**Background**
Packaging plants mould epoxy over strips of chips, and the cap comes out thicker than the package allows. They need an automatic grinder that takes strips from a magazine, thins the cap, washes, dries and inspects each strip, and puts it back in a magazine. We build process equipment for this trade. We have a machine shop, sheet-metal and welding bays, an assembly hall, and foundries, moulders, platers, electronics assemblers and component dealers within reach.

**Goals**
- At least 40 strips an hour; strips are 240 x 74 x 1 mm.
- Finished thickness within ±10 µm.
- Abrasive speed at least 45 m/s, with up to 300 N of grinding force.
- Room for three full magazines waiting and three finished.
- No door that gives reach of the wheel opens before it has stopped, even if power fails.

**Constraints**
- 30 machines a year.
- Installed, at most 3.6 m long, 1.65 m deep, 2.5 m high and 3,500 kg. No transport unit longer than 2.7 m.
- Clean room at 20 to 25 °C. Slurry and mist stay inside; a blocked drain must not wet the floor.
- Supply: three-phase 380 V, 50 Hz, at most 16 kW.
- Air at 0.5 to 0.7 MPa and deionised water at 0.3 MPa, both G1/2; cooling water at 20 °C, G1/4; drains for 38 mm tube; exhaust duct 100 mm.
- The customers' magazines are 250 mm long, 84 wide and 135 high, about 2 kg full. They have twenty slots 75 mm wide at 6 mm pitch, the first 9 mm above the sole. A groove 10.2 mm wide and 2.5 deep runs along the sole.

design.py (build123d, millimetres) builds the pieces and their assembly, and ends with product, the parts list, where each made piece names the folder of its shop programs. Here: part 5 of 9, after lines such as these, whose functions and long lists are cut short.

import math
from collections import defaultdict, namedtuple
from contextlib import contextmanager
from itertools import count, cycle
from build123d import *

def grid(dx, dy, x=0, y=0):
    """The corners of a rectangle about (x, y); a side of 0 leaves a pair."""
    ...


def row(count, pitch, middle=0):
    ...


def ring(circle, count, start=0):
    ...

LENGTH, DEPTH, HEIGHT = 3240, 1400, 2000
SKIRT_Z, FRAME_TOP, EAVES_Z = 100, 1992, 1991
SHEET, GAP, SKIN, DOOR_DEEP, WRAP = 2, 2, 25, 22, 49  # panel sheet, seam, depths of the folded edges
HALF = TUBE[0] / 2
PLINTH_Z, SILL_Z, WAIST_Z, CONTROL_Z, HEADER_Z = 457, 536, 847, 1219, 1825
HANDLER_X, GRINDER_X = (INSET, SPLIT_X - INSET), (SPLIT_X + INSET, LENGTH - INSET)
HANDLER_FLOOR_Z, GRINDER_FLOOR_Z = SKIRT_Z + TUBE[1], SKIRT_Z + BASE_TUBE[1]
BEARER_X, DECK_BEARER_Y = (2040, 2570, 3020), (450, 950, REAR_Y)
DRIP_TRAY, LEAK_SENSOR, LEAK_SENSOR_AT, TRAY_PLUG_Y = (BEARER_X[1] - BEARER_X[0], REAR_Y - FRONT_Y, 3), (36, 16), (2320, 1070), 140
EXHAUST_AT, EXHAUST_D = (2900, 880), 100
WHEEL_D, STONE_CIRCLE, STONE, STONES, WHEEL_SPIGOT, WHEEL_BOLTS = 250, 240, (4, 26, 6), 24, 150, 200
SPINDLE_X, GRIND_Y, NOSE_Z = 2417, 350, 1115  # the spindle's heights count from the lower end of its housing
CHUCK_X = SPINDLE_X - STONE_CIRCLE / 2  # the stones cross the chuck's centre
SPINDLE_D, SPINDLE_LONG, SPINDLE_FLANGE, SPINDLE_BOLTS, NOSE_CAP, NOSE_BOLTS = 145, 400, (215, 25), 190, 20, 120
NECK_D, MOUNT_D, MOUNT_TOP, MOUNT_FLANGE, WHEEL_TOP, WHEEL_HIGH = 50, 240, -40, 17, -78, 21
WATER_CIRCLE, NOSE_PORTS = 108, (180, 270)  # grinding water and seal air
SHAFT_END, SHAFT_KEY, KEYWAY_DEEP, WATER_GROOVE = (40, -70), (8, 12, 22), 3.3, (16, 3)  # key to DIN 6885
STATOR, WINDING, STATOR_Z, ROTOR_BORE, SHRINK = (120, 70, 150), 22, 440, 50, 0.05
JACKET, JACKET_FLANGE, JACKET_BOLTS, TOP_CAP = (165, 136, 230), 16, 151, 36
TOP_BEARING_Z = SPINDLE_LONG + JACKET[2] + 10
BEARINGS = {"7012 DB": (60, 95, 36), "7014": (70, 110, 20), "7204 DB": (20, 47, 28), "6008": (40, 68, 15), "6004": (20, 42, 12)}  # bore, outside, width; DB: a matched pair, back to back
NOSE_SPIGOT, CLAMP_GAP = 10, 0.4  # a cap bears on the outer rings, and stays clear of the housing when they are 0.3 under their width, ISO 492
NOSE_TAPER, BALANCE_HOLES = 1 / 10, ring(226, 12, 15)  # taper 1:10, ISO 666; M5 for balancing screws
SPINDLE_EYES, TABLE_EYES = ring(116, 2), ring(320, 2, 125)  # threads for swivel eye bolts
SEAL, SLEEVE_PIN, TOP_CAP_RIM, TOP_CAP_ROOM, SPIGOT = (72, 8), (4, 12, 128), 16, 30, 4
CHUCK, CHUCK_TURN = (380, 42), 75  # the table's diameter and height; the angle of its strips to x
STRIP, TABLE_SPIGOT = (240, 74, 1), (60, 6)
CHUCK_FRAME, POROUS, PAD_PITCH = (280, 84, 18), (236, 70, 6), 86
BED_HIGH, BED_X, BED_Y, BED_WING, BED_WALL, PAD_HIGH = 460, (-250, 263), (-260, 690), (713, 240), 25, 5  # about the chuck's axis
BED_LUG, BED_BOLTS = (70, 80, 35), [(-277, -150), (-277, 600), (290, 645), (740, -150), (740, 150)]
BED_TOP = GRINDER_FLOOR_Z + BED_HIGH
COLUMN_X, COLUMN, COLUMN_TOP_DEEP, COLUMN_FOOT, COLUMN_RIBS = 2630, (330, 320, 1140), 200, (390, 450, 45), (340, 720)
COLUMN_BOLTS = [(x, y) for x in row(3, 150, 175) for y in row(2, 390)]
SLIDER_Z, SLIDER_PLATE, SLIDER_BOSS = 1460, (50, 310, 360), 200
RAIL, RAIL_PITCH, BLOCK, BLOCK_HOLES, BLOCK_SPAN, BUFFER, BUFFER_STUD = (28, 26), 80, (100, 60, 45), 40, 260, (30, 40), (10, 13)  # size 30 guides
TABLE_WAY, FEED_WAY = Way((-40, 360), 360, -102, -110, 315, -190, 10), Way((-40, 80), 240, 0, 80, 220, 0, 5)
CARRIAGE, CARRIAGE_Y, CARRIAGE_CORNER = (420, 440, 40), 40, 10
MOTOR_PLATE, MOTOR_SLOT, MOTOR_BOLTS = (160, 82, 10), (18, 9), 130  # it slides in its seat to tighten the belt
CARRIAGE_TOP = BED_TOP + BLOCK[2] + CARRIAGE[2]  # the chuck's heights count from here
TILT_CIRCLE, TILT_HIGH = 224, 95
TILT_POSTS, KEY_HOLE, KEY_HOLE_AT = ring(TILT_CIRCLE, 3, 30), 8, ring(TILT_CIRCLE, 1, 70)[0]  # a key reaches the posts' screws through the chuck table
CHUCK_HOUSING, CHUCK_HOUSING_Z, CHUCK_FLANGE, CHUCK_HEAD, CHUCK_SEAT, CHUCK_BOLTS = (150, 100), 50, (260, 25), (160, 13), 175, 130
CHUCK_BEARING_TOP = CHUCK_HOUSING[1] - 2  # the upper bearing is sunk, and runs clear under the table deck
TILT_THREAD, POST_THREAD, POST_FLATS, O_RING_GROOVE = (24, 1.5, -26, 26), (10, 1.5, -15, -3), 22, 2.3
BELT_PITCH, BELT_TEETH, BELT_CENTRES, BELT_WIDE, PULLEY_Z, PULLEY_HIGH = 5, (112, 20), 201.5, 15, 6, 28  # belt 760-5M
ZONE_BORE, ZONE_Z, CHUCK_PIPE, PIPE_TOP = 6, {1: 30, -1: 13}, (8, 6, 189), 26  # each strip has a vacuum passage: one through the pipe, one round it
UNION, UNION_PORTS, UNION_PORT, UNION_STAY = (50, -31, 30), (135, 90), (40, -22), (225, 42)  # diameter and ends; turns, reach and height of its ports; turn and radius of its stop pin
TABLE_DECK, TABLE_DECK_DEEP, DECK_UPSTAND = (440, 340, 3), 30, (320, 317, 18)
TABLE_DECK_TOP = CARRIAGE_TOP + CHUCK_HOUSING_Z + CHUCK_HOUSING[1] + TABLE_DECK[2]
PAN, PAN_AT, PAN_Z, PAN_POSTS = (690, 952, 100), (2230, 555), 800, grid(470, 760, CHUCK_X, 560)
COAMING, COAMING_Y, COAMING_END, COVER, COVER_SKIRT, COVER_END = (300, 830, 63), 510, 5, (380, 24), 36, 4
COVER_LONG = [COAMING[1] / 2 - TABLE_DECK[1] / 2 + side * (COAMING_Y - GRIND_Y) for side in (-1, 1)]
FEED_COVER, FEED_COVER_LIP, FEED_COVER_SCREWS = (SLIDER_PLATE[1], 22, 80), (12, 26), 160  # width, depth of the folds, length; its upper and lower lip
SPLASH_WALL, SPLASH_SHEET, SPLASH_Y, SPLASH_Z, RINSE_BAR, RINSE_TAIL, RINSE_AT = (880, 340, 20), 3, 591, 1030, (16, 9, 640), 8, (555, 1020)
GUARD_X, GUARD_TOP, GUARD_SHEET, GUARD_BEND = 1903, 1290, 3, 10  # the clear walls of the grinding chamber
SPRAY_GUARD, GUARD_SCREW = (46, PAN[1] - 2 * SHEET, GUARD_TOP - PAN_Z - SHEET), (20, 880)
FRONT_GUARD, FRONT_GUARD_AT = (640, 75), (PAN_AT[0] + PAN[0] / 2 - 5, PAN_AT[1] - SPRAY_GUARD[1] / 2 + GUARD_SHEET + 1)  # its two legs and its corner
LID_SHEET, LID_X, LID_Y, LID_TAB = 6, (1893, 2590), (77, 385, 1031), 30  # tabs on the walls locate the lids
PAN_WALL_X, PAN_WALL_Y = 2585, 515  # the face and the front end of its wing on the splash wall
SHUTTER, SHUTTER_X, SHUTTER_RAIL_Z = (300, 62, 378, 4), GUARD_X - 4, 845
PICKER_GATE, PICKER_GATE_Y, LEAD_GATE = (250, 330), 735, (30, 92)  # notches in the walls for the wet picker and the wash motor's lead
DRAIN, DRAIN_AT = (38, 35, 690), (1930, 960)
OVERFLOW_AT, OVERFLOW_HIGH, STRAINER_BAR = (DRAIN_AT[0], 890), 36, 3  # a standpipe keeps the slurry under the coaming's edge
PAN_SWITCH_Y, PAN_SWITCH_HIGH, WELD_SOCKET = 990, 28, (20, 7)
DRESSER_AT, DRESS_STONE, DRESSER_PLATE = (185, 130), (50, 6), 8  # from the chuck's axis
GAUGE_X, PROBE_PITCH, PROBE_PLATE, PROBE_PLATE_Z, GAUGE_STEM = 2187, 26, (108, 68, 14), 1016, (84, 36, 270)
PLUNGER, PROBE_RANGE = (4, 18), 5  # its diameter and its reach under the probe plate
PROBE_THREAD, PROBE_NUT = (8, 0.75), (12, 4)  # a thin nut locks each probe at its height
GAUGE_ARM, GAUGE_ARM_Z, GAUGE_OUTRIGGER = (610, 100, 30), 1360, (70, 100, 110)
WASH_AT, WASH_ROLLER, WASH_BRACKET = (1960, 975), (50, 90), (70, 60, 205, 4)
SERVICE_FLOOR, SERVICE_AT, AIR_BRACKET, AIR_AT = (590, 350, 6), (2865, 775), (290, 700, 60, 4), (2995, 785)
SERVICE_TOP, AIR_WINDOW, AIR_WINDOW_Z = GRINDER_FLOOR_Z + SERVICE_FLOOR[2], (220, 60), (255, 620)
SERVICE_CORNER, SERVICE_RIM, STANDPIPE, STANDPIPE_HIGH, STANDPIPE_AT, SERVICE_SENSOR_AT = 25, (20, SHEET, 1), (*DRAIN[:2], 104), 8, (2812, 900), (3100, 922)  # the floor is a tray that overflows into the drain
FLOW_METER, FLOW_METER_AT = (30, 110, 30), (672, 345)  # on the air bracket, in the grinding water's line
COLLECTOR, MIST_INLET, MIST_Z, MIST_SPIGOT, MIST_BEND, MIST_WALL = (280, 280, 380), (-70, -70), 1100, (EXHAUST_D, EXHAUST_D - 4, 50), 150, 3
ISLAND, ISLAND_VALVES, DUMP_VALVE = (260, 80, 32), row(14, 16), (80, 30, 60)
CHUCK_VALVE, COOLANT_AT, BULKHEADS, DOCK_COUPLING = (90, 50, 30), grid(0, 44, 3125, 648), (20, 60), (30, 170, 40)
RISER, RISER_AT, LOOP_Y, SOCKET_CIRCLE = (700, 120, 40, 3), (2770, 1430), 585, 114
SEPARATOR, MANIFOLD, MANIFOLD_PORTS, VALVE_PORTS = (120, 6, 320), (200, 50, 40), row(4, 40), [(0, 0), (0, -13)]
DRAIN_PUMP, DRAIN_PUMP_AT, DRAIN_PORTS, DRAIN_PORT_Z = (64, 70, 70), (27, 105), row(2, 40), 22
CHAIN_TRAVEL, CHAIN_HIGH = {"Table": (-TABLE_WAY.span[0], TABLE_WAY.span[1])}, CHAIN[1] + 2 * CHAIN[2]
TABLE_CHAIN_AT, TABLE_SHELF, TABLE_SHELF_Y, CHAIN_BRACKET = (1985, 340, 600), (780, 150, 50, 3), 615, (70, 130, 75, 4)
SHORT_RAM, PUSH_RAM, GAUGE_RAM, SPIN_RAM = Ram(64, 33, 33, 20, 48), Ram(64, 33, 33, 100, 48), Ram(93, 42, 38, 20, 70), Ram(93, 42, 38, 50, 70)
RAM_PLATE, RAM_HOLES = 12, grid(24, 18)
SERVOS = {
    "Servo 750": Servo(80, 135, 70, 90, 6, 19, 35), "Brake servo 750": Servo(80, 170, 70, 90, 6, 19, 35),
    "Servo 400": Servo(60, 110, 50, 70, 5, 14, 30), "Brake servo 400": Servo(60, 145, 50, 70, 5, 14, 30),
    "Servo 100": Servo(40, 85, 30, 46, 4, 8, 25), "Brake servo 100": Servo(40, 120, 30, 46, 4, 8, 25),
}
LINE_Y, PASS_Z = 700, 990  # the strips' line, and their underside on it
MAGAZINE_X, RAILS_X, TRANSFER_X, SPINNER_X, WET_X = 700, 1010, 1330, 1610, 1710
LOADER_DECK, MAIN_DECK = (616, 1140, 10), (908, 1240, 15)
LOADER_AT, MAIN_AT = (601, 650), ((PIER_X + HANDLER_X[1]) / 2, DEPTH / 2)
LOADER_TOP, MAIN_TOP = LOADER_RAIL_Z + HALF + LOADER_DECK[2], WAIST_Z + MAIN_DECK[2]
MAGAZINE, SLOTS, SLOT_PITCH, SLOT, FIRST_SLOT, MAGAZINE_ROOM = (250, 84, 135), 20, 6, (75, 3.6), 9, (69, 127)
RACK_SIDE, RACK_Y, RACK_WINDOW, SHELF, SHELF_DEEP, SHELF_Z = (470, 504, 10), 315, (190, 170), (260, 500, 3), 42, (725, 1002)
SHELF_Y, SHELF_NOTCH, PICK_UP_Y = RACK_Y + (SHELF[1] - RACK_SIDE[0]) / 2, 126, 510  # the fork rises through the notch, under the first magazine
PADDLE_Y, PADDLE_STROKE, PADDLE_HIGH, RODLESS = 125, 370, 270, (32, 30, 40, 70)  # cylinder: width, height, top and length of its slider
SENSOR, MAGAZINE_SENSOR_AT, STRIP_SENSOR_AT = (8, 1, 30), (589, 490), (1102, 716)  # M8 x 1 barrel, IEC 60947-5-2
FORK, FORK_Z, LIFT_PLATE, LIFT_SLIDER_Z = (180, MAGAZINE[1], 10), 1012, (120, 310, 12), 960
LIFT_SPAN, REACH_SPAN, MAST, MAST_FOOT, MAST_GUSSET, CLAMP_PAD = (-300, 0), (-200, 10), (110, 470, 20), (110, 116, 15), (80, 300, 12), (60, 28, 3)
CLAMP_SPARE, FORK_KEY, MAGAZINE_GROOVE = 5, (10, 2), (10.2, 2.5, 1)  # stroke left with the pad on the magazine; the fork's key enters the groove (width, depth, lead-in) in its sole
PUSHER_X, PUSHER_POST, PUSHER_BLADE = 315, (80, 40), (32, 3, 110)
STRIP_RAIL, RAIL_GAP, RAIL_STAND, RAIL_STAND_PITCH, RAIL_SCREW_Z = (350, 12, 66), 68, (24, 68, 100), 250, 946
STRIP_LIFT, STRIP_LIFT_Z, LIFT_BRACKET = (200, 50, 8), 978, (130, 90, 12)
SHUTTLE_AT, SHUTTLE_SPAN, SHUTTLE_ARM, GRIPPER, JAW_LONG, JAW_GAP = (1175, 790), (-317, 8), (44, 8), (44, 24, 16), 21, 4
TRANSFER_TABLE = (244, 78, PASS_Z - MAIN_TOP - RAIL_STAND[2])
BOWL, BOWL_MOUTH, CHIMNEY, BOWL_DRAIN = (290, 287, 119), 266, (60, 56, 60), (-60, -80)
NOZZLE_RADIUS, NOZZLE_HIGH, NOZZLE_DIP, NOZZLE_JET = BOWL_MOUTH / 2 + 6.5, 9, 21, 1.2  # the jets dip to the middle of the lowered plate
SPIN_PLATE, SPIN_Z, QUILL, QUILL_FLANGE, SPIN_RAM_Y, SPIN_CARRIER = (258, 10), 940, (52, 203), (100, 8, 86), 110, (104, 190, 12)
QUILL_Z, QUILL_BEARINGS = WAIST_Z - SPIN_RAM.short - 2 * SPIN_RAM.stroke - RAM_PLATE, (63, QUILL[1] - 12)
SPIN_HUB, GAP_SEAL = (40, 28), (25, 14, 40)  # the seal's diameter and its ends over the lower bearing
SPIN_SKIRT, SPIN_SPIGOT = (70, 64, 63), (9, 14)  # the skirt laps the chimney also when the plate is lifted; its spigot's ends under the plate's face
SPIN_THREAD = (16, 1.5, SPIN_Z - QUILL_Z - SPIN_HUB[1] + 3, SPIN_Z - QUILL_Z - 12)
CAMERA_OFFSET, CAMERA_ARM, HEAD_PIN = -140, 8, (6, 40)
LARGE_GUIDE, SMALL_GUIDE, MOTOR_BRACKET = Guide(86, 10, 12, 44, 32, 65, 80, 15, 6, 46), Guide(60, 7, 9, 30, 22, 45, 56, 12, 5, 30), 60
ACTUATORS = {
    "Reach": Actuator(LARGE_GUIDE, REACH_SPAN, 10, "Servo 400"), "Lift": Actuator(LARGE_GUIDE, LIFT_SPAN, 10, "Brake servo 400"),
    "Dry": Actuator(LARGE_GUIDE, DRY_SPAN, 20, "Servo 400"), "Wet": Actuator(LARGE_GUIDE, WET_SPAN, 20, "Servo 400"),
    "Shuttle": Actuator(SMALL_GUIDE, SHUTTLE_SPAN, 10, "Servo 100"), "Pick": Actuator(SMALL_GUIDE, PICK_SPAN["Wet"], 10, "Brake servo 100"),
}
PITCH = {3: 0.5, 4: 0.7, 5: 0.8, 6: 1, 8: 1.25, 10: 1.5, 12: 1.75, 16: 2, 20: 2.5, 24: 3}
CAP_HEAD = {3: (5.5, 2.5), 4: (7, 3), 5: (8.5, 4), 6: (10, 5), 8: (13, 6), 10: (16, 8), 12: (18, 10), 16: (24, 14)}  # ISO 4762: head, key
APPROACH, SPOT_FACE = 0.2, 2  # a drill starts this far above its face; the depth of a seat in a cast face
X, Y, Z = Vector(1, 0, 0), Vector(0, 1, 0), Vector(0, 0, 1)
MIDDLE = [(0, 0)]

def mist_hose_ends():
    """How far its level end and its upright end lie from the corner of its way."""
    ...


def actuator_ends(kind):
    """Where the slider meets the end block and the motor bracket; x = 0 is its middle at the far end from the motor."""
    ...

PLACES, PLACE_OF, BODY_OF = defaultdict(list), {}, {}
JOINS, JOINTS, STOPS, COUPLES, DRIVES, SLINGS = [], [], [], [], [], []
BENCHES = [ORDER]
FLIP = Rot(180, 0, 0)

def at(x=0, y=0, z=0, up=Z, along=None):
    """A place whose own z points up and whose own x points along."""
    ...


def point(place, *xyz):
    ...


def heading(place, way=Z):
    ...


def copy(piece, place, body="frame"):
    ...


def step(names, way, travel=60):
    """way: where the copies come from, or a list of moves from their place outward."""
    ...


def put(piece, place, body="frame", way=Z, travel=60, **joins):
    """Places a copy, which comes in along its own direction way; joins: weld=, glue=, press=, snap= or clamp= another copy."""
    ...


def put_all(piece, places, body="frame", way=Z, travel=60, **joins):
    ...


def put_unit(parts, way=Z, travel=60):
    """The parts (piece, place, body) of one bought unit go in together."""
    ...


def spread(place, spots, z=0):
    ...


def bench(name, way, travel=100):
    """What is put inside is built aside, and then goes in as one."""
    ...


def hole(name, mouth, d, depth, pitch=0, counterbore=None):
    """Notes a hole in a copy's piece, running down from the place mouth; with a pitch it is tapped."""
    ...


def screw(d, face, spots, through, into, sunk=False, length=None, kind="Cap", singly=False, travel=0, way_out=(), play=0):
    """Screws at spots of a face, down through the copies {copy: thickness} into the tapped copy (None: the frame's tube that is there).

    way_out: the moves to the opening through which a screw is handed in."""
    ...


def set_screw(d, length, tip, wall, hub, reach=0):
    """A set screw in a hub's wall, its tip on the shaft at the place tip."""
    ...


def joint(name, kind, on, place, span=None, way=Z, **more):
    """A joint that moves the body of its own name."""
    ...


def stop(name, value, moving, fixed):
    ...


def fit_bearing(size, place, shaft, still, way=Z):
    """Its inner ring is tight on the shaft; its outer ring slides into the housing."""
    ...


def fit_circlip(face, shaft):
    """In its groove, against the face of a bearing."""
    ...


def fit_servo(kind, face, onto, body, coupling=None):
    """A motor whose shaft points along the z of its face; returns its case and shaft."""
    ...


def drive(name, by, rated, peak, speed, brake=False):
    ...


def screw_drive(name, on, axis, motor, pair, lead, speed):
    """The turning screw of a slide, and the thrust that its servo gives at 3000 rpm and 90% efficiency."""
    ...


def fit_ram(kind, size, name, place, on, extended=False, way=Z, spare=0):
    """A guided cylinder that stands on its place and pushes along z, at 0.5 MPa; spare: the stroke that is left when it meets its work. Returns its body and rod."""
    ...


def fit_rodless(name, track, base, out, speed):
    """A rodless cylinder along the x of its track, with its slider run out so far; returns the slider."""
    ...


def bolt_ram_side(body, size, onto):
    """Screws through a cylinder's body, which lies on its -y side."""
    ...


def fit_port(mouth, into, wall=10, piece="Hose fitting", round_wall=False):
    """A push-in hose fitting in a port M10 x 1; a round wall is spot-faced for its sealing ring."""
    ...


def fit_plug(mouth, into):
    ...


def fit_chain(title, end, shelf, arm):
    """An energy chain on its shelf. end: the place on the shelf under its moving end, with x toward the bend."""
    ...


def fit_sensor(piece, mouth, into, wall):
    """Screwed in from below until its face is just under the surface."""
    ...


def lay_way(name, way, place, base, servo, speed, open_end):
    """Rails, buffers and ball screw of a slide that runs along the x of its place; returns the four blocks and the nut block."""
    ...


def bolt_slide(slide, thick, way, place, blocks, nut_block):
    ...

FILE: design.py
def lay_table():
    put("Leak sensor", at(*LEAK_SENSOR_AT, SKIRT_Z), travel=500, glue="Drip tray-1")
    bed = put("Bed", at(CHUCK_X, GRIND_Y, GRINDER_FLOOR_Z), travel=HEIGHT)
    screw(10, PLACE_OF[bed] * Pos(0, 0, BED_LUG[2]), BED_BOLTS, {bed: BED_LUG[2]}, None, sunk=SPOT_FACE, length=55)
    way, top = at(CHUCK_X, GRIND_Y, BED_TOP, Z, Y), at(CHUCK_X, GRIND_Y, CARRIAGE_TOP)
    guides = lay_way("table", TABLE_WAY, way, bed, "Servo 750", 300, -X)
    motor_axis, pulleys_top = top * Pos(0, BELT_CENTRES), Pos(0, 0, PULLEY_Z + PULLEY_HIGH) * FLIP
    with bench("carriage", Z):
        carriage = put("Carriage", top, "table")
        mount = put("Motor plate", motor_axis * Pos(0, 0, -MOTOR_PLATE[2]), "table")
        screw(8, motor_axis, grid(MOTOR_BOLTS, 0), {mount: MOTOR_PLATE[2]}, carriage)
        motor = fit_servo("Servo 750", PLACE_OF[mount] * Rot(0, 0, -90), mount, "chuck motor")
        small = put("Motor pulley", motor_axis * pulleys_top, "chuck motor", -Z)
        set_screw(5, 8, motor_axis * at(SERVOS["Servo 750"].shaft / 2, 0, PULLEY_Z + 5, X), 8.5, small)
        under = top * Pos(0, 0, -CARRIAGE[2])
        stay = under * Rot(0, 0, UNION_STAY[0]) * Pos(UNION_STAY[1], 0) * FLIP
        hole(carriage, stay, HEAD_PIN[0], CARRIAGE[2])
        put("Head pin", stay * Pos(0, 0, -HEAD_PIN[1] / 2), "table", press=carriage)
        put_unit([("Union body", under, "table"), ("Union rotor", top * Pos(0, 0, PULLEY_Z), "chuck")], -Z, 80)  # tightened from the front, once the chuck's shaft is in
        posts = []
        for foot in spread(top, TILT_POSTS):
            hole(carriage, foot, 24, CARRIAGE[2], 1.5)
            put("Tilt nut", foot, "table")
            posts.append(put("Tilt post", foot, "table"))
    bolt_slide(carriage, CARRIAGE[2], TABLE_WAY, way, *guides)
    lay_table_chain(bed, carriage)
    ends = lay_pan(bed)
    deck_top, low = at(CHUCK_X, GRIND_Y, TABLE_DECK_TOP), top * Pos(0, 0, CHUCK_HOUSING_Z)
    with bench("chuck spindle", Z, 200):
        housing = put("Chuck housing", low, "table")
        upper = low * Pos(0, 0, CHUCK_BEARING_TOP - BEARINGS["7014"][2])
        inner, _ = put_unit([("Bearing 7014 inner", upper, "chuck"), ("Bearing 7014 outer", upper, "table")])
        with bench("table deck", Z):
            deck = put("Table deck", deck_top, "table")
            put("Deck upstand", deck_top, "table", weld=deck)
        screw(5, deck_top, ring(CHUCK_BOLTS, 3, 90), {deck: TABLE_DECK[2]}, housing, length=8, kind="Button")
        put("Chuck seal", deck_top, "chuck")
        shaft = put("Chuck shaft", top, "chuck", travel=200, press=inner)
        hole(shaft, top * Pos(0, 0, PULLEY_Z) * FLIP, 20, 17, 1.5)
        fit_bearing("7014", low, shaft, "table", -Z)
        put("Lock nut M70", low * Pos(0, 0, -12), "chuck", -Z)
        large = put("Chuck pulley", top * pulleys_top, "chuck")
        for turn in (0, -90):
            set_screw(5, 8, top * Rot(0, 0, turn) * at(30, 0, PULLEY_Z + 5, X), 8.5, large)
        stand = deck_top * Pos(*DRESSER_AT) * Rot(0, 0, -55)
        body, rod = fit_ram("Short cylinder", SHORT_RAM, "dresser", stand, "table")
        screw(4, stand * Pos(0, 0, -TABLE_DECK[2]) * FLIP, RAM_HOLES[::3], {deck: TABLE_DECK[2]}, body, length=10)
        holder = put("Dresser plate", PLACE_OF[rod], "dresser")
        screw(4, PLACE_OF[rod] * Pos(0, 0, DRESSER_PLATE), RAM_HOLES[::3], {holder: DRESSER_PLATE}, rod, sunk=True)
        put("Dressing stone", PLACE_OF[rod] * Pos(0, 0, DRESSER_PLATE), "dresser", glue=holder)
    for post in posts:
        screw(8, PLACE_OF[post] * Pos(0, 0, TILT_HIGH + CHUCK_FLANGE[1]), MIDDLE, {housing: CHUCK_FLANGE[1]}, post, length=40)
    belt = copy("Chuck belt", top * Pos(0, 0, PULLEY_Z + PULLEY_HIGH - BELT_WIDE - 1.5), "table")
    BENCHES[-1].append({"put": [belt], "in_place": "wound"})  # endless: laid round the union first, then over both pulleys with the motor plate slid in
    joint("chuck", "hinge", "table", top)
    joint("chuck motor", "hinge", "table", motor_axis)
    COUPLES.append({"follows": "chuck motor", "drive": "chuck", "between": [small, large], "belt": belt})
    drive("chuck", motor, 13, 39, 3000)
    for piece, end, side in zip(("Front way cover", "Rear way cover"), ends, (-1, 1)):
        long = COVER_LONG[side > 0]
        place = at(CHUCK_X, GRIND_Y + side * TABLE_DECK[1] / 2, TABLE_DECK_TOP - 17, Y * side, X * -side)
        cover, spots = put(piece, place, "table", Y), grid(COVER[0] - 20, 0)
        screw(4, place * Pos(0, 0, COVER_END), spots, {cover: COVER_END}, deck, kind="Button")
        screw(4, place * Pos(0, 0, long - COVER_END) * FLIP, spots, {cover: COVER_END}, end, kind="Button")
        SLINGS.append([cover, "table", "frame"])
    seat = top * Pos(0, 0, CHUCK_SEAT) * Rot(0, 0, CHUCK_TURN)
    put("Chuck O ring", seat * Pos(0, 0, -O_RING_GROOVE / 2), "chuck")
    with bench("chuck table", Z, CHUCK_PIPE[2]):
        table, face = put("Chuck table", seat, "chuck"), seat * Pos(0, 0, CHUCK[1])
        put("Chuck pipe", seat * Pos(0, 0, PIPE_TOP) * FLIP, "chuck", glue=table)  # retaining compound holds and seals it
    for mouth in spread(face, TABLE_EYES):
        hole(table, mouth, 8, 14, PITCH[8])
    screw(8, face, ring(CHUCK_BOLTS, 6), {table: CHUCK[1]}, shaft, sunk=12)
    for mouth in (*(seat * at(0, side * (CHUCK[0] / 2 - 8), z, Y * side) for side, z in ZONE_Z.items()), face * Pos(*KEY_HOLE_AT)):
        fit_plug(mouth, table)
    for pad in spread(face, grid(0, PAD_PITCH)):
        frame = put("Chuck frame", pad, "chuck")
        screw(5, pad * Pos(0, 0, CHUCK_FRAME[2]), grid(CHUCK_FRAME[0] - 20, 50), {frame: CHUCK_FRAME[2]}, table, sunk=9)
        porous = put("Porous plate", pad * Pos(0, 0, CHUCK_FRAME[2] - POROUS[2]), "chuck", glue=frame)
        put("Strip", pad * Pos(0, 0, CHUCK_FRAME[2]), "chuck", rests=porous)  # held by the vacuum


def lay_table_chain(bed, carriage):
    _, y, z = TABLE_CHAIN_AT
    shelf = put("Table shelf", at(CHUCK_X + BED_X[0], TABLE_SHELF_Y, z, -Z, -Y), way=Y)
    for spot in (DRAIN_AT, OVERFLOW_AT):
        hole(shelf, at(*spot, z), DRAIN[0] + 1, TABLE_SHELF[3])  # steadies the pipe
    arm = put("Chain bracket", at(CHUCK_X - CARRIAGE[0] / 2, y + 10, z + CHAIN_HIGH + CHAIN_BRACKET[3], -Z, -Y), "table", Y)
    for name, (wide, _, leg, thick), onto, inset in ((shelf, TABLE_SHELF, bed, 220), (arm, CHAIN_BRACKET, carriage, 26)):
        screw(6, PLACE_OF[name] * at(0, thick, leg - 13, Y), grid(wide - inset, 0), {name: thick}, onto)
    fit_chain("Table", at(*TABLE_CHAIN_AT, Z, -Y), shelf, arm)


def lay_pan(bed):
    """The pan round the table's way; returns the two ends of its coaming."""
    feet, floor, wall_x = spread(at(z=BED_TOP), PAN_POSTS), PAN_Z + SHEET, PAN_AT[0] + PAN[0] / 2
    for foot in feet:
        hole(bed, foot, 10, 18, PITCH[10])
    posts = put_all("Pan post", feet)
    with bench("pan", Z, 1200):  # every seam is welded tight
        pan = put("Drain pan", at(*PAN_AT, PAN_Z, -Z))
        for side in (-1, 1):
            put("Pan end", at(PAN_AT[0], PAN_AT[1] + side * (PAN[1] / 2 - SHEET), PAN_Z + PAN[2] / 2, Y * side), weld=pan)
        sides = put_all("Coaming side", [at(CHUCK_X + side * COAMING[0] / 2, COAMING_Y, floor + COAMING[2] / 2, X * -side, Y * -side) for side in (-1, 1)], way=Y, weld=pan)
        ends = put_all("Coaming end", [at(CHUCK_X, COAMING_Y + side * COAMING[1] / 2, (floor + TABLE_DECK_TOP) / 2, Y * side, X * -side) for side in (-1, 1)], way=Y, weld=pan)
        JOINS.extend([side, end, "weld"] for side in sides for end in ends)
        put("Drain pipe", at(*DRAIN_AT, PAN_Z, -Z), weld=pan)
        put("Drain pipe", at(*OVERFLOW_AT, floor + OVERFLOW_HIGH, -Z), weld=pan)
        socket = put("Weld socket", at(wall_x, PAN_SWITCH_Y, floor + PAN_SWITCH_HIGH, X), weld=pan)
        hole(pan, PLACE_OF[socket], 12, SHEET)
        bracket = put("Wash bracket", at(WASH_AT[0], LINE_Y + WASH_ROLLER[1] / 2 + 6, floor), weld=pan)
        wall = put("Splash wall", at(wall_x, SPLASH_Y, SPLASH_Z, -X, -Y), way=-Z, weld=pan)
        back = put("Pan wall", at(PAN_WALL_X, PAN_AT[1] + PAN[1] / 2, GUARD_TOP), weld=wall)
        JOINS.append([back, "Pan end-2", "weld"])
        put("Mist spigot", at(wall_x + SPLASH_SHEET, EXHAUST_AT[1] + MIST_INLET[1], MIST_Z, X), weld=wall)
        bar = put("Rinse bar", at(wall_x + RINSE_TAIL, *RINSE_AT, -X, -Y), weld=wall)
        fit_port(PLACE_OF[bar] * FLIP, bar)
        fit_plug(PLACE_OF[bar] * Pos(0, 0, RINSE_BAR[2]), bar)
        put("Level switch", PLACE_OF[socket] * Pos(0, 0, WELD_SOCKET[1]), travel=20)  # it shuts the water off before the pan overflows
    for post in posts:
        screw(6, PLACE_OF[post] * Pos(0, 0, floor - BED_TOP), MIDDLE, {pan: SHEET}, post, length=16, kind="Seal")
    face = PLACE_OF[bracket] * at(0, WASH_BRACKET[3], WASH_AT[1] - floor, -Y)
    motor = put_unit([("Wash motor case", face, "frame"), ("Wash motor shaft", face, "wash roller")], -Z, 90)
    screw(4, face * Pos(0, 0, WASH_BRACKET[3]), grid(34, 0), {bracket: WASH_BRACKET[3]}, motor[0], kind="Button")
    put("Wash roller", face * Pos(0, 0, 10), "wash roller", travel=90, press=motor[1])
    joint("wash roller", "hinge", "frame", face)
    drive("wash roller", motor, 0.6, 1.5, 1200)
    return ends


def lay_spindle():
    column = put("Column", at(COLUMN_X, GRIND_Y, BED_TOP), travel=HEIGHT - BED_TOP)
    screw(16, PLACE_OF[column] * Pos(0, 0, COLUMN_FOOT[2]), COLUMN_BOLTS, {column: COLUMN_FOOT[2]}, "Bed-1", sunk=SPOT_FACE)
    way, nose = at(COLUMN_X, GRIND_Y, SLIDER_Z, -X, Z), at(SPINDLE_X, GRIND_Y, NOSE_Z)
    guides = lay_way("feed", FEED_WAY, way, column, "Brake servo 750", 50, X)
    slider = put("Slider", at(SPINDLE_X, GRIND_Y, SLIDER_Z), "feed", -X)
    bolt_slide(slider, SLIDER_PLATE[0], FEED_WAY, way, *guides)
    hem = at(PLACE_OF["Splash wall-1"].position.X, GRIND_Y, SPLASH_Z + SPLASH_WALL[1] / 2)
    cover = put("Feed cover", hem, "feed", -X)
    screw(4, hem * at(6 - FEED_COVER[1] - FEED_COVER_LIP[0], 0, FEED_COVER[2] - 2, -Z), grid(0, FEED_COVER_SCREWS), {cover: 2}, slider, kind="Button")
    screw(4, hem * at(-2, 0, 8 - FEED_COVER_LIP[1], -X), grid(FEED_COVER_SCREWS, 0), {cover: 2}, "Splash wall-1", kind="Button")
    SLINGS.append([cover, "feed", "frame"])

    def level(z):
        return nose * Pos(0, 0, z)

    flange_top, jacket_top = level(SPINDLE_LONG + JACKET_FLANGE), SPINDLE_LONG + JACKET[2]
    with bench("spindle", Z, 500):
        shaft = put("Spindle shaft", nose, "spindle")
        rotor = put("Spindle rotor", level(STATOR_Z), "spindle", travel=250, press=shaft)
        fit_bearing("7012 DB", level(NOSE_SPIGOT), shaft, "feed", -Z)
        put("Lock nut M60", level(NOSE_SPIGOT - 12), "spindle", -Z, 90)
        housing = put("Spindle housing", nose, "feed", travel=700)
        cap = put("Nose cap", nose, "feed", -Z, 80)
        screw(6, level(-NOSE_CAP) * FLIP, ring(NOSE_BOLTS, 4, 60), {cap: NOSE_CAP}, housing, sunk=True)
        put("Spindle seal", level(-NOSE_CAP), "feed", -Z, press=cap)
        jacket = put("Motor jacket", level(SPINDLE_LONG), "feed", travel=300)
        screw(8, flange_top, ring(SPINDLE_BOLTS, 2, 30), {jacket: JACKET_FLANGE}, housing, length=25)
        dowel = level(SPINDLE_LONG + SPIGOT) * Pos(SLEEVE_PIN[2] / 2, 0)  # takes the motor's torque
        hole(housing, dowel, SLEEVE_PIN[0], SLEEVE_PIN[1] - 2)
        put("Sleeve pin", dowel * Pos(0, 0, 4 - SLEEVE_PIN[1]), "feed", travel=250, press=housing)
        with bench("stator", Z, 300):
            cooler = put("Cooling sleeve", level(SPINDLE_LONG + SPIGOT), "feed")
            hole(cooler, dowel * FLIP, SLEEVE_PIN[0] + 0.3, 5)
            stator = put("Spindle stator", level(STATOR_Z), "feed", travel=250, press=cooler)
            rings = [copy("Jacket O ring", level(z), "feed") for z in row(2, JACKET[2] - 32, SPINDLE_LONG + JACKET[2] / 2)]
            BENCHES[-1].append({"put": rings, "in_place": "opened"})
        fit_bearing("6008", level(TOP_BEARING_Z), shaft, "feed")
        put("Preload spring", level(TOP_BEARING_Z + BEARINGS["6008"][2]), "feed")
        lid = put("Top cap", level(jacket_top), "feed")
        screw(6, level(jacket_top + TOP_CAP_RIM), ring(JACKET_BOLTS, 4, 45), {lid: TOP_CAP_RIM}, jacket)
        for mouth in spread(level(jacket_top + TOP_CAP_RIM), SPINDLE_EYES):
            hole(lid, mouth, 8, 12, PITCH[8])
        mouth = level(jacket_top + TOP_CAP_RIM) * Rot(0, 0, 90) * Pos(SOCKET_CIRCLE / 2, 0)
        hole(lid, mouth, 20, TOP_CAP_RIM + SPIGOT, 1.5)
        wire_stator(stator, put("Spindle socket", mouth, "feed"))
    screw(10, flange_top, ring(SPINDLE_BOLTS, 6), {jacket: JACKET_FLANGE, housing: SPINDLE_FLANGE[1]}, slider)
    for turn, way in zip(NOSE_PORTS, (-Y, Y)):
        fit_port(nose * Rot(0, 0, turn) * at(SPINDLE_D / 2 - 0.5, 0, -NOSE_CAP / 2, X, way), cap, 16, "Elbow fitting", round_wall=True)
    for z in (SPINDLE_LONG + 45, jacket_top - 45):
        fit_port(nose * at(0, JACKET[0] / 2, z, Y), jacket, 17, round_wall=True)
    face = at(COLUMN_X - BLOCK[2] - SLIDER_PLATE[0] - 4, GRIND_Y, SLIDER_Z, X)
    screw(6, face * Pos(125, 20) * FLIP, grid(0, 90), {put("Feed bracket", face, "feed", -Z, 20): 4}, slider)
    put("Shaft key", nose * at(SHAFT_END[0] / 2 - 5, 0, (SHAFT_END[1] + MOUNT_TOP) / 2, X), "spindle")
    mount = put("Wheel mount", nose, "spindle", -Z, 35)
    for mouth in spread(level(WHEEL_TOP + MOUNT_FLANGE), BALANCE_HOLES):
        hole(mount, mouth, 5, 8, PITCH[5])
    washer = put("Mount washer", level(SHAFT_END[1] - 2) * FLIP, "spindle", travel=20)
    screw(12, level(SHAFT_END[1] - 8) * FLIP, MIDDLE, {washer: 8}, shaft, travel=36)
    wheel = put("Cup wheel", level(WHEEL_TOP), "spindle", -Z, 20)
    screw(8, level(WHEEL_TOP + MOUNT_FLANGE), ring(WHEEL_BOLTS, 6), {mount: MOUNT_FLANGE}, wheel, sunk=True, singly=True)
    joint("spindle", "hinge", "feed", nose, way=-Z)
    drive("spindle", [stator, rotor], 18, 27, 24000)
    lay_gauge(column)
    riser = put("Riser", at(RISER_AT[0], GRIND_Y + COLUMN[1] / 2, RISER_AT[1], X, -Z), way=Y)
    screw(6, PLACE_OF[riser] * at(0, RISER[3], RISER[2] - 13, Y), grid(RISER[0] - 300, 0), {riser: RISER[3]}, column)
    corner, (reach, upright) = at(*EXHAUST_AT, MIST_Z) * Pos(*MIST_INLET), mist_hose_ends()
    with bench("mist hose", X, 50):
        duct = put("Mist hose", corner)
        for end in (at(20 - reach, 0, 0, -X), at(z=upright - 20)):
            put("Hose clip", corner * end, clamp=duct)
    JOINS.append([duct, "Mist spigot-1", "press"])  # pushed on, and held by its clip


def lay_chamber():
    """The clear walls, lids and shutter that keep spray and mist over the pan."""
    floor, top = PAN_Z + SHEET, at(SPINDLE_X, GRIND_Y, GUARD_TOP)
    guard = copy("Spray guard", at(GUARD_X, PAN_AT[1], floor))
    step([guard], [Z * (PAN[2] + 10), X * -200])
    for k, side in enumerate((-1, 1), 1):
        inside = at(GUARD_X + GUARD_SCREW[0], PAN_AT[1] + side * (SPRAY_GUARD[1] / 2 - GUARD_SHEET), GUARD_SCREW[1], Y * -side)
        screw(4, inside, MIDDLE, {guard: GUARD_SHEET}, f"Pan end-{k}", kind="Button")
    lid = copy("Rear lid", top)
    step([lid], [Z * (LID_SHEET + 2), Y * 30, X * -(PAN[0] + 150)])
    JOINS.extend([lid, wall, "rests"] for wall in (guard, "Pan wall-1"))
    front = put("Front guard", at(*FRONT_GUARD_AT, floor), travel=600, rests="Drain pan-1")  # it and its lid lift out for a wheel change
    JOINS.append([put("Front lid", top, travel=100, rests=front), guard, "rests"])
    shut = at(GRINDER_X[0], PICKER_GATE_Y, SHUTTER_RAIL_Z + HALF, Z, Y)
    slider = fit_rodless("shutter", shut * Pos(-PADDLE_STROKE, 0), "Shutter rail-1", PADDLE_STROKE, 300)
    shutter = put("Shutter", at(SHUTTER_X, PICKER_GATE_Y, SHUTTER_RAIL_Z + HALF + RODLESS[2], Z, Y), "shutter", Y)
    screw(4, shut * Pos(0, 0, RODLESS[2] + SHUTTER[3]), grid(58, 0), {shutter: SHUTTER[3]}, slider, kind="Button")


def lay_gauge(column):
    back = GRIND_Y + COLUMN[1] / 2 + PAD_HIGH
    root = at(GAUGE_X, back, GAUGE_ARM_Z, -Y)
    top = PROBE_PLATE_Z + PROBE_PLATE[2] + GAUGE_STEM[2]
    axis_y, long = back - GAUGE_OUTRIGGER[2] - GAUGE_RAM.thick / 2, GAUGE_RAM.short + GAUGE_RAM.stroke
    with bench("gauge", Y, 40):
        arm = put("Gauge arm", at(GAUGE_X + (GAUGE_ARM[0] - GAUGE_OUTRIGGER[0]) / 2, back, GAUGE_ARM_Z, Y))
        outrigger = put("Gauge outrigger", root)
        screw(8, root * Pos(0, 0, -GAUGE_ARM[2]) * FLIP, grid(44, 70)[::3], {arm: GAUGE_ARM[2]}, outrigger)
        body, rod = fit_ram("Gauge cylinder", GAUGE_RAM, "gauge", at(GAUGE_X, axis_y, top + RAM_PLATE + long, -Z), "frame")
        bolt_ram_side(body, GAUGE_RAM, outrigger)
        stem = put("Gauge stem", at(GAUGE_X, axis_y, top - GAUGE_STEM[2]), "gauge", -Z)
        screw(5, at(GAUGE_X, axis_y + 8, top - 8, -Z), grid(32, 0), {stem: 8}, rod)
        under = at(GAUGE_X, GRIND_Y, PROBE_PLATE_Z)
        holder = put("Probe plate", under, "gauge", -Z)
        screw(5, at(GAUGE_X, axis_y, PROBE_PLATE_Z, -Z), grid(56, 0), {holder: PROBE_PLATE[2]}, stem, sunk=True)
        seats = spread(under, [(u, 0) for u in row(4, PROBE_PITCH)])
        for k, seat in enumerate(seats, 1):  # the first gives the reference
            name = f"probe {k}"
            hole(holder, seat * Pos(0, 0, PROBE_PLATE[2]), PROBE_THREAD[0], PROBE_PLATE[2], PROBE_THREAD[1])
            barrel, plunger = put_unit([("Probe", seat, "gauge"), ("Probe plunger", seat, name)])
            joint(name, "slide", "gauge", seat, (0, PROBE_RANGE), holds_by="load")
            for end in (0, PROBE_RANGE):
                stop(name, end, plunger, barrel)
    screw(10, at(COLUMN_X + 80, back + GAUGE_ARM[2], GAUGE_ARM_Z, Y), grid(60, 64), {arm: GAUGE_ARM[2]}, column, length=55)


def lay_services():
    top = at(*SERVICE_AT, SERVICE_TOP)
    with bench("services", Z, HEIGHT):
        floor = put("Service floor", at(*SERVICE_AT, GRINDER_FLOOR_Z))
        put("Service rim", top, weld=floor)  # welded tight; the threads through the floor and the manifold's seat take sealant
        hole(floor, at(*STANDPIPE_AT, SERVICE_TOP), DRAIN[0] + 0.4, SERVICE_FLOOR[2])
        put("Standpipe", at(*STANDPIPE_AT, SERVICE_TOP + STANDPIPE_HIGH, -Z), weld=floor)
        put("Leak sensor", at(*SERVICE_SENSOR_AT, SERVICE_TOP), glue=floor)
        pump = put("Vacuum pump", top * Pos(-90, -85))
        for u, v in grid(176, 130)[::3]:
            screw(6, PLACE_OF[pump] * Pos(0, 0, 8), [(u, v)], {pump: 8}, floor, travel=30, way_out=[Y * math.copysign(25, v), Z * 300])
        stand = top * Pos(-150, 85)
        with bench("separator", Z):
            base = put("Separator end", stand)
            shell = put("Separator shell", stand * Pos(0, 0, 6), weld=base)
            put("Separator end", stand * Pos(0, 0, 6 + SEPARATOR[2]), weld=shell)
            for z, piece in ((DRAIN_PORT_Z, "Hose fitting"), (200, "Hose fitting"), (300, "Hose fitting"), (130, "Level switch")):  # drain, from the chuck, to the pump; a high level stops the cycle
                fit_port(stand * at(SEPARATOR[0] / 2, 0, z, X), shell, piece=piece)
        screw(6, stand * Pos(0, 0, 6), grid(130, 130)[::3], {base: 6}, floor, singly=True, travel=60)
        drain = put("Drain pump", top * Pos(*DRAIN_PUMP_AT))
        screw(5, PLACE_OF[drain] * Pos(0, 0, 4), grid(0, DRAIN_PUMP[1] + 15), {drain: 4}, floor, length=10)
        seat = top * Pos(255, 20) * Rot(0, 0, -90)
        manifold = put("Water manifold", seat)
        screw(6, seat * Pos(0, 0, MANIFOLD[2]), [(-90, 16), (90, -16)], {manifold: MANIFOLD[2]}, floor, sunk=22, length=25)
        hole(floor, seat, 40, SERVICE_FLOOR[2])
        hole(manifold, seat * FLIP, 20.955, 16, 1.814)  # water inlet G1/2, ISO 228
        fit_plug(seat * at(-MANIFOLD[0] / 2, 0, 24, -X), manifold)
        valves = put("Water valves", seat * Pos(0, 0, MANIFOLD[2]))
        screw(4, PLACE_OF[valves] * Pos(0, 0, 14), grid(80, 36), {valves: 14}, manifold, sunk=True)
        for u in MANIFOLD_PORTS:  # spinner, chuck backflush, wheel, rinse
            fit_port(seat * at(u, -MANIFOLD[1] / 2, 20, -Y), manifold, 9)
        for piece, mouth in zip(("Coolant union", "Flow switch"), spread(at(z=SERVICE_TOP), COOLANT_AT)):
            hole(floor, mouth, 20, SERVICE_FLOOR[2], 1.5)
            put(piece, mouth)
        bracket = put("Air bracket", at(*AIR_AT, SERVICE_TOP, -X, -Y), way=Y)
        screw(6, PLACE_OF[bracket] * at(0, AIR_BRACKET[3], 36, Y), grid(250, 0), {bracket: AIR_BRACKET[3]}, floor)
        valve = put("Chuck valve", PLACE_OF[bracket] * Pos(0, 225, AIR_BRACKET[3]))
        screw(5, PLACE_OF[valve] * Pos(0, 0, CHUCK_VALVE[2]), grid(76, 36)[::3], {valve: CHUCK_VALVE[2]}, bracket, sunk=20.5)
        island, air = (put(piece, at(*AIR_AT, SERVICE_TOP + z, X)) for piece, z in (("Valve island", 530), ("Air unit", 270)))
        screw(5, PLACE_OF[island] * Pos(0, 0, ISLAND[2]), grid(ISLAND[0] - 20, 0), {island: ISLAND[2]}, bracket)
        screw(5, PLACE_OF[air] * Pos(0, 0, 4), grid(132, 0), {air: 4}, bracket, length=10)
        hole(air, PLACE_OF[air] * at(-55, 0, 34, -X), 20.955, 16, 1.814)  # air inlet G1/2, ISO 228
        meter = put("Flow meter", at(AIR_AT[0], *FLOW_METER_AT, X))
        screw(5, PLACE_OF[meter] * Pos(0, 0, FLOW_METER[2]), grid(0, FLOW_METER[1] - 26), {meter: FLOW_METER[2]}, bracket, sunk=20.5)
    screw(6, top, [(x - SERVICE_AT[0], v) for x in (BEARER_X[1] + 25, BEARER_X[2]) for v in row(2, 320)], {floor: SERVICE_FLOOR[2]}, None)


def fit_actuator(kind, name, place, base, speed, reverse=False, overhang=0, span=None):
    """A screw actuator with its servo, which slides along the x of its place; returns the slider and its face."""
    guide, _, lead, servo = ACTUATORS[kind]
    span = span or ACTUATORS[kind].span
    on, (x0, x1), turning = BODY_OF[base], actuator_ends(kind), name + " screw"
    start = place * (Pos(span[1], 0) * Rot(0, 0, 180) if reverse else Pos(span[0], 0))
    axis = start * at(0, 0, guide.axis, X, Z)
    with bench(name + " actuator", heading(place)):
        rail, slider, spindle = put_unit([(kind + " actuator rail", start, on), (kind + " actuator slider", place, name), (kind + " actuator screw", axis, turning)])
        motor = fit_servo(servo, axis * Pos(0, 0, x1 + MOTOR_BRACKET) * FLIP * Rot(0, 0, 90), rail, turning, spindle)
    count = 2 + int((x1 - x0) / 450)
    spots = [(u, v) for u in row(count, (x1 - x0 - 20 - overhang) / (count - 1), (x0 + x1 + overhang) / 2) for v in row(2, guide.holes)]
    parked = point(start.inverse() * place, 0, 0, 0)[0]
    spots = [(u if abs(u - parked) > guide.slider / 2 + 6 else u + math.copysign(guide.slider + 12, (x0 + x1) / 2 - u), v) for u, v in spots]  # clear of the parked slider
    screw(guide.bolt, start * Pos(0, 0, guide.floor), spots, {rail: guide.floor}, base, sunk=True)
    joint(name, "slide", on, place, span, X)
    screw_drive(name, on, axis, motor, [spindle, slider], lead, speed)
    return slider, place * Pos(0, 0, guide.top)


def bolt_to_slider(name, thick, guide, slider, face):
    screw(guide.bolt, face * Pos(0, 0, thick), grid(guide.holes, guide.holes), {name: thick}, slider, sunk=True)

def lay_loader():
    thick, under = LOADER_DECK[2], LOADER_TOP - LOADER_DECK[2]
    with bench("loader", [(Y + Z) * 20, X * -1000]):
        deck = put("Loader deck", at(*LOADER_AT, under))
        track = at(MAGAZINE_X, PADDLE_Y, LOADER_TOP, Z, Y)
        slider = fit_rodless("paddle", track, deck, 0, 100)
        paddle = put("Paddle", track * Pos(0, 0, RODLESS[2]), "paddle")
        screw(4, PLACE_OF[paddle] * Pos(0, 0, 10), grid(58, 0), {paddle: 10}, slider)
        with bench("rack", Z, 300):
            shelves = put_all("Shelf", [at(MAGAZINE_X, SHELF_Y, z) for z in SHELF_Z])
            stop_y = PICK_UP_Y + (MAGAZINE[1] + CAP_HEAD[6][0]) / 2
            screw(6, at(MAGAZINE_X, stop_y, SHELF_Z[0]), grid(FORK[0] + 40, 0), {}, shelves[0], length=12)  # their heads stop the first magazine over the fork, which lifts it across them
            sides = [put("Rack side", at(MAGAZINE_X + side * SHELF[0] / 2, RACK_Y, LOADER_TOP, X * side, Y * side)) for side in (-1, 1)]
            for side in sides:
                for shelf, z in zip(shelves, SHELF_Z):
                    screw(5, PLACE_OF[side] * Pos(0, z - LOADER_TOP - 22, -SHELF[2]) * FLIP, grid(400, 0), {shelf: SHELF[2]}, side)
            for shelf, z in zip(shelves, SHELF_Z):
                fit_sensor("Magazine sensor", at(*MAGAZINE_SENSOR_AT, z), shelf, SHELF[2])
        for side, x in zip(sides, row(2, SHELF[0] + RACK_SIDE[2], MAGAZINE_X)):
            screw(5, at(x, RACK_Y, under, -Z), grid(0, 436), {deck: thick}, side, length=16)
        put("Magazine", at(MAGAZINE_X, PADDLE_Y - 7 + MAGAZINE[1] / 2, SHELF_Z[0]), "waiting magazine")
        joint("waiting magazine", "slide", "frame", track, (0, 90), loose=True)

        face_y = LINE_Y + MAGAZINE[1] / 2
        mast_y = face_y + LIFT_PLATE[2] + LARGE_GUIDE.top
        slider, top = fit_actuator("Reach", "lift reach", at(MAGAZINE_X, mast_y + MAST_FOOT[1] / 2, LOADER_TOP, Z, Y), deck, 300)
        foot_z = LOADER_TOP + LARGE_GUIDE.top
        mast_z = foot_z + MAST_FOOT[2]
        with bench("mast", Z):
            foot = put("Mast foot", top * Rot(0, 0, -90), "lift reach")
            mast = put("Mast", at(MAGAZINE_X, mast_y + MAST[2], mast_z + MAST[1] / 2, -Y), "lift reach")
            rib = put("Mast gusset", at(MAGAZINE_X, mast_y + MAST[2], mast_z, X, Y), "lift reach")
            screw(8, at(MAGAZINE_X, mast_y + MAST[2] / 2, foot_z, -Z), grid(84, 0), {foot: MAST_FOOT[2]}, mast, sunk=True)
            screw(5, at(MAGAZINE_X, mast_y + MAST[2] + MAST_GUSSET[0] - 12, foot_z, -Z), MIDDLE, {foot: MAST_FOOT[2]}, rib, sunk=True)
            screw(5, at(MAGAZINE_X, mast_y, mast_z + MAST_GUSSET[1] / 2, -Y), grid(0, 240), {mast: MAST[2]}, rib, sunk=12)
        bolt_to_slider(foot, MAST_FOOT[2], LARGE_GUIDE, slider, top)
        slider, top = fit_actuator("Lift", "lift", at(MAGAZINE_X, mast_y, LIFT_SLIDER_Z, -Y, Z), mast, 300)
        lid_z, long = FORK_Z + MAGAZINE[2], SHORT_RAM.short + SHORT_RAM.stroke
        ram_z = lid_z + CLAMP_PAD[2] + RAM_PLATE + SHORT_RAM.stroke - CLAMP_SPARE + long
        with bench("fork", -Y, 40):
            back = put("Lift plate", at(MAGAZINE_X, face_y + LIFT_PLATE[2], ram_z - LIFT_PLATE[1] / 2, -Y), "lift")
            fork = put("Fork", at(MAGAZINE_X, LINE_Y, FORK_Z - FORK[2]), "lift")
            screw(5, at(MAGAZINE_X, face_y + LIFT_PLATE[2], FORK_Z - FORK[2] / 2, Y), grid(96, 0), {back: LIFT_PLATE[2]}, fork, sunk=True)
            body, rod = fit_ram("Short cylinder", SHORT_RAM, "magazine clamp", at(MAGAZINE_X, face_y - SHORT_RAM.thick / 2, ram_z, -Z), "lift", True, spare=CLAMP_SPARE)
            bolt_ram_side(body, SHORT_RAM, back)
            pad = put("Clamp pad", PLACE_OF[rod], "magazine clamp", glue=rod)
        bolt_to_slider(back, LIFT_PLATE[2], LARGE_GUIDE, slider, top)
        magazine = put("Magazine", at(MAGAZINE_X, LINE_Y, FORK_Z), "lift", -X, MAGAZINE[0], rests=fork)  # and pressed down by the clamp cylinder
        stop("magazine clamp", 0, pad, magazine)

        axis_z, middle = PASS_Z + STRIP[2] / 2, PUSHER_X + (PUSH_RAM.short + PUSH_RAM.stroke) / 2
        post = put("Pusher post", at(middle, LINE_Y, LOADER_TOP))
        screw(8, at(middle, LINE_Y, under, -Z), grid(52, 0), {deck: thick}, post)
        with bench("pusher", Z):
            body, rod = fit_ram("Push cylinder", PUSH_RAM, "pusher", at(PUSHER_X, LINE_Y, axis_z, X, Y), "frame")
            blade = put("Pusher blade", PLACE_OF[rod], "pusher")
            screw(4, PLACE_OF[rod] * Pos(0, 0, 6), RAM_HOLES[::3], {blade: 6}, rod, length=16)
        bolt_ram_side(body, PUSH_RAM, post)


def lay_rails(deck):
    def from_below(name, x, y, spots):
        screw(6, at(x, y, WAIST_Z, -Z), spots, {deck: MAIN_DECK[2]}, name, sunk=True)

    with bench("strip lift", Z):
        side_y = LINE_Y - SHORT_RAM.thick / 2
        bracket = put("Lift bracket", at(RAILS_X, side_y, MAIN_TOP, -Y))
        body, rod = fit_ram("Short cylinder", SHORT_RAM, "strip lift", at(RAILS_X, LINE_Y, STRIP_LIFT_Z - STRIP_LIFT[2] - RAM_PLATE - SHORT_RAM.stroke - SHORT_RAM.short), "frame")
        bolt_ram_side(body, SHORT_RAM, bracket)
        lifter = put("Strip lift plate", PLACE_OF[rod], "strip lift")
        screw(4, PLACE_OF[rod] * Pos(0, 0, STRIP_LIFT[2]), RAM_HOLES[::3], {lifter: STRIP_LIFT[2]}, rod, sunk=True)
        fit_sensor("Strip sensor", at(*STRIP_SENSOR_AT, STRIP_LIFT_Z), lifter, STRIP_LIFT[2])
    from_below(bracket, RAILS_X, side_y - LIFT_BRACKET[2] / 2, grid(LIFT_BRACKET[0] - 26, 0))
    with bench("rails", Z, 140):
        places = row(2, RAIL_STAND_PITCH, RAILS_X)
        stands = put_all("Rail stand", [at(x, LINE_Y, MAIN_TOP) for x in places])
        front, rear = put_all("Strip rail", [at(RAILS_X, LINE_Y + side * RAIL_GAP / 2, PASS_Z, Z, X * side) for side in (-1, 1)])
        for stand, x in zip(stands, places):
            screw(6, at(x, LINE_Y + RAIL_GAP / 2 + STRIP_RAIL[1], RAIL_SCREW_Z, Y), MIDDLE, {rear: STRIP_RAIL[1]}, stand)
            hole(stand, at(x, LINE_Y - RAIL_GAP / 2, RAIL_SCREW_Z, -Y), 6, 10, PITCH[6])
            put("Rail knob", at(x, LINE_Y - RAIL_GAP / 2 - STRIP_RAIL[1], RAIL_SCREW_Z, -Y))
    for stand, x in zip(stands, places):
        from_below(stand, x, LINE_Y, grid(0, 44))

    slider, top = fit_actuator("Shuttle", "shuttle", at(*SHUTTLE_AT, MAIN_TOP), deck, 400, overhang=40)
    line = at(SHUTTLE_AT[0], LINE_Y, PASS_Z)
    with bench("gripper", Z):
        arm = put("Shuttle arm", top, "shuttle")
        unit = put_unit([("Gripper body", line, "shuttle"), ("Gripper jaw", line, "gripper")], -X)
        screw(3, line * Pos(8, 0, GRIPPER[2] / 2 + 1 + SHUTTLE_ARM[1]), grid(16, 0), {arm: SHUTTLE_ARM[1]}, unit[0])
    screw(SMALL_GUIDE.bolt, top * Pos(0, 0, 10), grid(SMALL_GUIDE.holes, SMALL_GUIDE.holes)[::3], {arm: 10}, slider, sunk=True, length=16)
    joint("gripper", "slide", "shuttle", line, (0, JAW_GAP), -Z)
    drive("gripper", unit, 15, 20, 50)

    places = row(2, 140, TRANSFER_X)
    stands = put_all("Rail stand", [at(x, LINE_Y, MAIN_TOP) for x in places])
    table = put("Transfer table", at(TRANSFER_X, LINE_Y, PASS_Z - TRANSFER_TABLE[2]))
    fit_port(PLACE_OF[table] * FLIP, table)
    for stand, x, v in zip(stands, places, row(2, 50)):
        from_below(stand, x, LINE_Y, grid(0, 44))
        screw(5, at(x, LINE_Y + v, PASS_Z), MIDDLE, {table: TRANSFER_TABLE[2]}, stand, sunk=18.5)


def lay_spinner(deck):
    seat, base = at(SPINNER_X, LINE_Y, MAIN_TOP), at(SPINNER_X, LINE_Y, QUILL_Z)
    with bench("spinner", -Z, 260):
        carrier = put("Spin carrier", base, "spinner lift")
        motor = fit_servo("Servo 400", base * Pos(0, 0, -SPIN_CARRIER[2]), carrier, "spinner")
        coupling = put("Small coupling", base * Pos(0, 0, 4), "spinner")
        with bench("quill", Z):
            quill = put("Spin quill", base, "spinner lift")
            shaft = put("Spin shaft", base, "spinner", travel=220)
            for z, way in zip(QUILL_BEARINGS, (-Z, Z)):
                fit_bearing("6004", base * Pos(0, 0, z), shaft, "spinner lift", way)
                fit_circlip(base * at(z=z + BEARINGS["6004"][2] * (way == Z), up=way), shaft)
        screw(5, base * Pos(0, 0, QUILL_FLANGE[1]), ring(QUILL_FLANGE[2], 3, 30), {quill: QUILL_FLANGE[1]}, carrier)
        JOINS.extend([[coupling, shaft, "clamp"], [coupling, motor[1], "clamp"]])
        fit_port(base * at(QUILL[0] / 2, 0, QUILL_BEARINGS[0] + 27, X), quill, 14, round_wall=True)
        body, rod = fit_ram("Spin cylinder", SPIN_RAM, "spinner lift", at(SPINNER_X, LINE_Y + SPIN_RAM_Y, WAIST_Z, -Z), "frame", True, -Z)
        screw(6, PLACE_OF[rod] * Pos(0, 0, SPIN_CARRIER[2]), grid(40, 24), {carrier: SPIN_CARRIER[2]}, rod, sunk=4)
    screw(6, seat * Pos(0, SPIN_RAM_Y), grid(40, 24), {deck: MAIN_DECK[2]}, body, sunk=True)
    with bench("bowl", Z, DRAIN[2] + 20):
        floor = put("Bowl floor", seat)
        put("Bowl chimney", seat * Pos(0, 0, SHEET), weld=floor)
        wall = put("Bowl wall", seat * Pos(0, 0, SHEET), weld=floor)
        rim = put("Bowl rim", seat * Pos(0, 0, SHEET + BOWL[2]), weld=wall)
        put("Drain pipe", seat * Pos(*BOWL_DRAIN) * FLIP, weld=floor)
        for turn in (100, 120):  # rinse water and drying air
            mouth = PLACE_OF[rim] * Rot(0, 0, turn) * Pos(NOZZLE_RADIUS, 0, 3)
            hole(rim, mouth, 5, 3, PITCH[5])
            put("Bowl nozzle", mouth)
    screw(5, seat * Pos(0, 0, SHEET), grid(250, 250)[::3], {floor: SHEET}, deck, singly=True)
    disc_top = at(SPINNER_X, LINE_Y, SPIN_Z)
    with bench("spin plate", Z, 125):
        seat_plate = put("Spin plate", disc_top, "spinner")
        put("Spin skirt", disc_top * Pos(0, 0, -SPIN_SPIGOT[0]) * FLIP, "spinner", glue=seat_plate)  # retaining compound holds and seals it
    JOINS.append([seat_plate, shaft, "glue"])  # thread locker holds it in braking and seals the vacuum
    hole(seat_plate, disc_top * Pos(0, 0, -SPIN_HUB[1]) * FLIP, SPIN_THREAD[0], 18.5, SPIN_THREAD[1])
    joint("spinner", "hinge", "spinner lift", base)
    drive("spinner", motor, 1.27, 3.8, 12000)
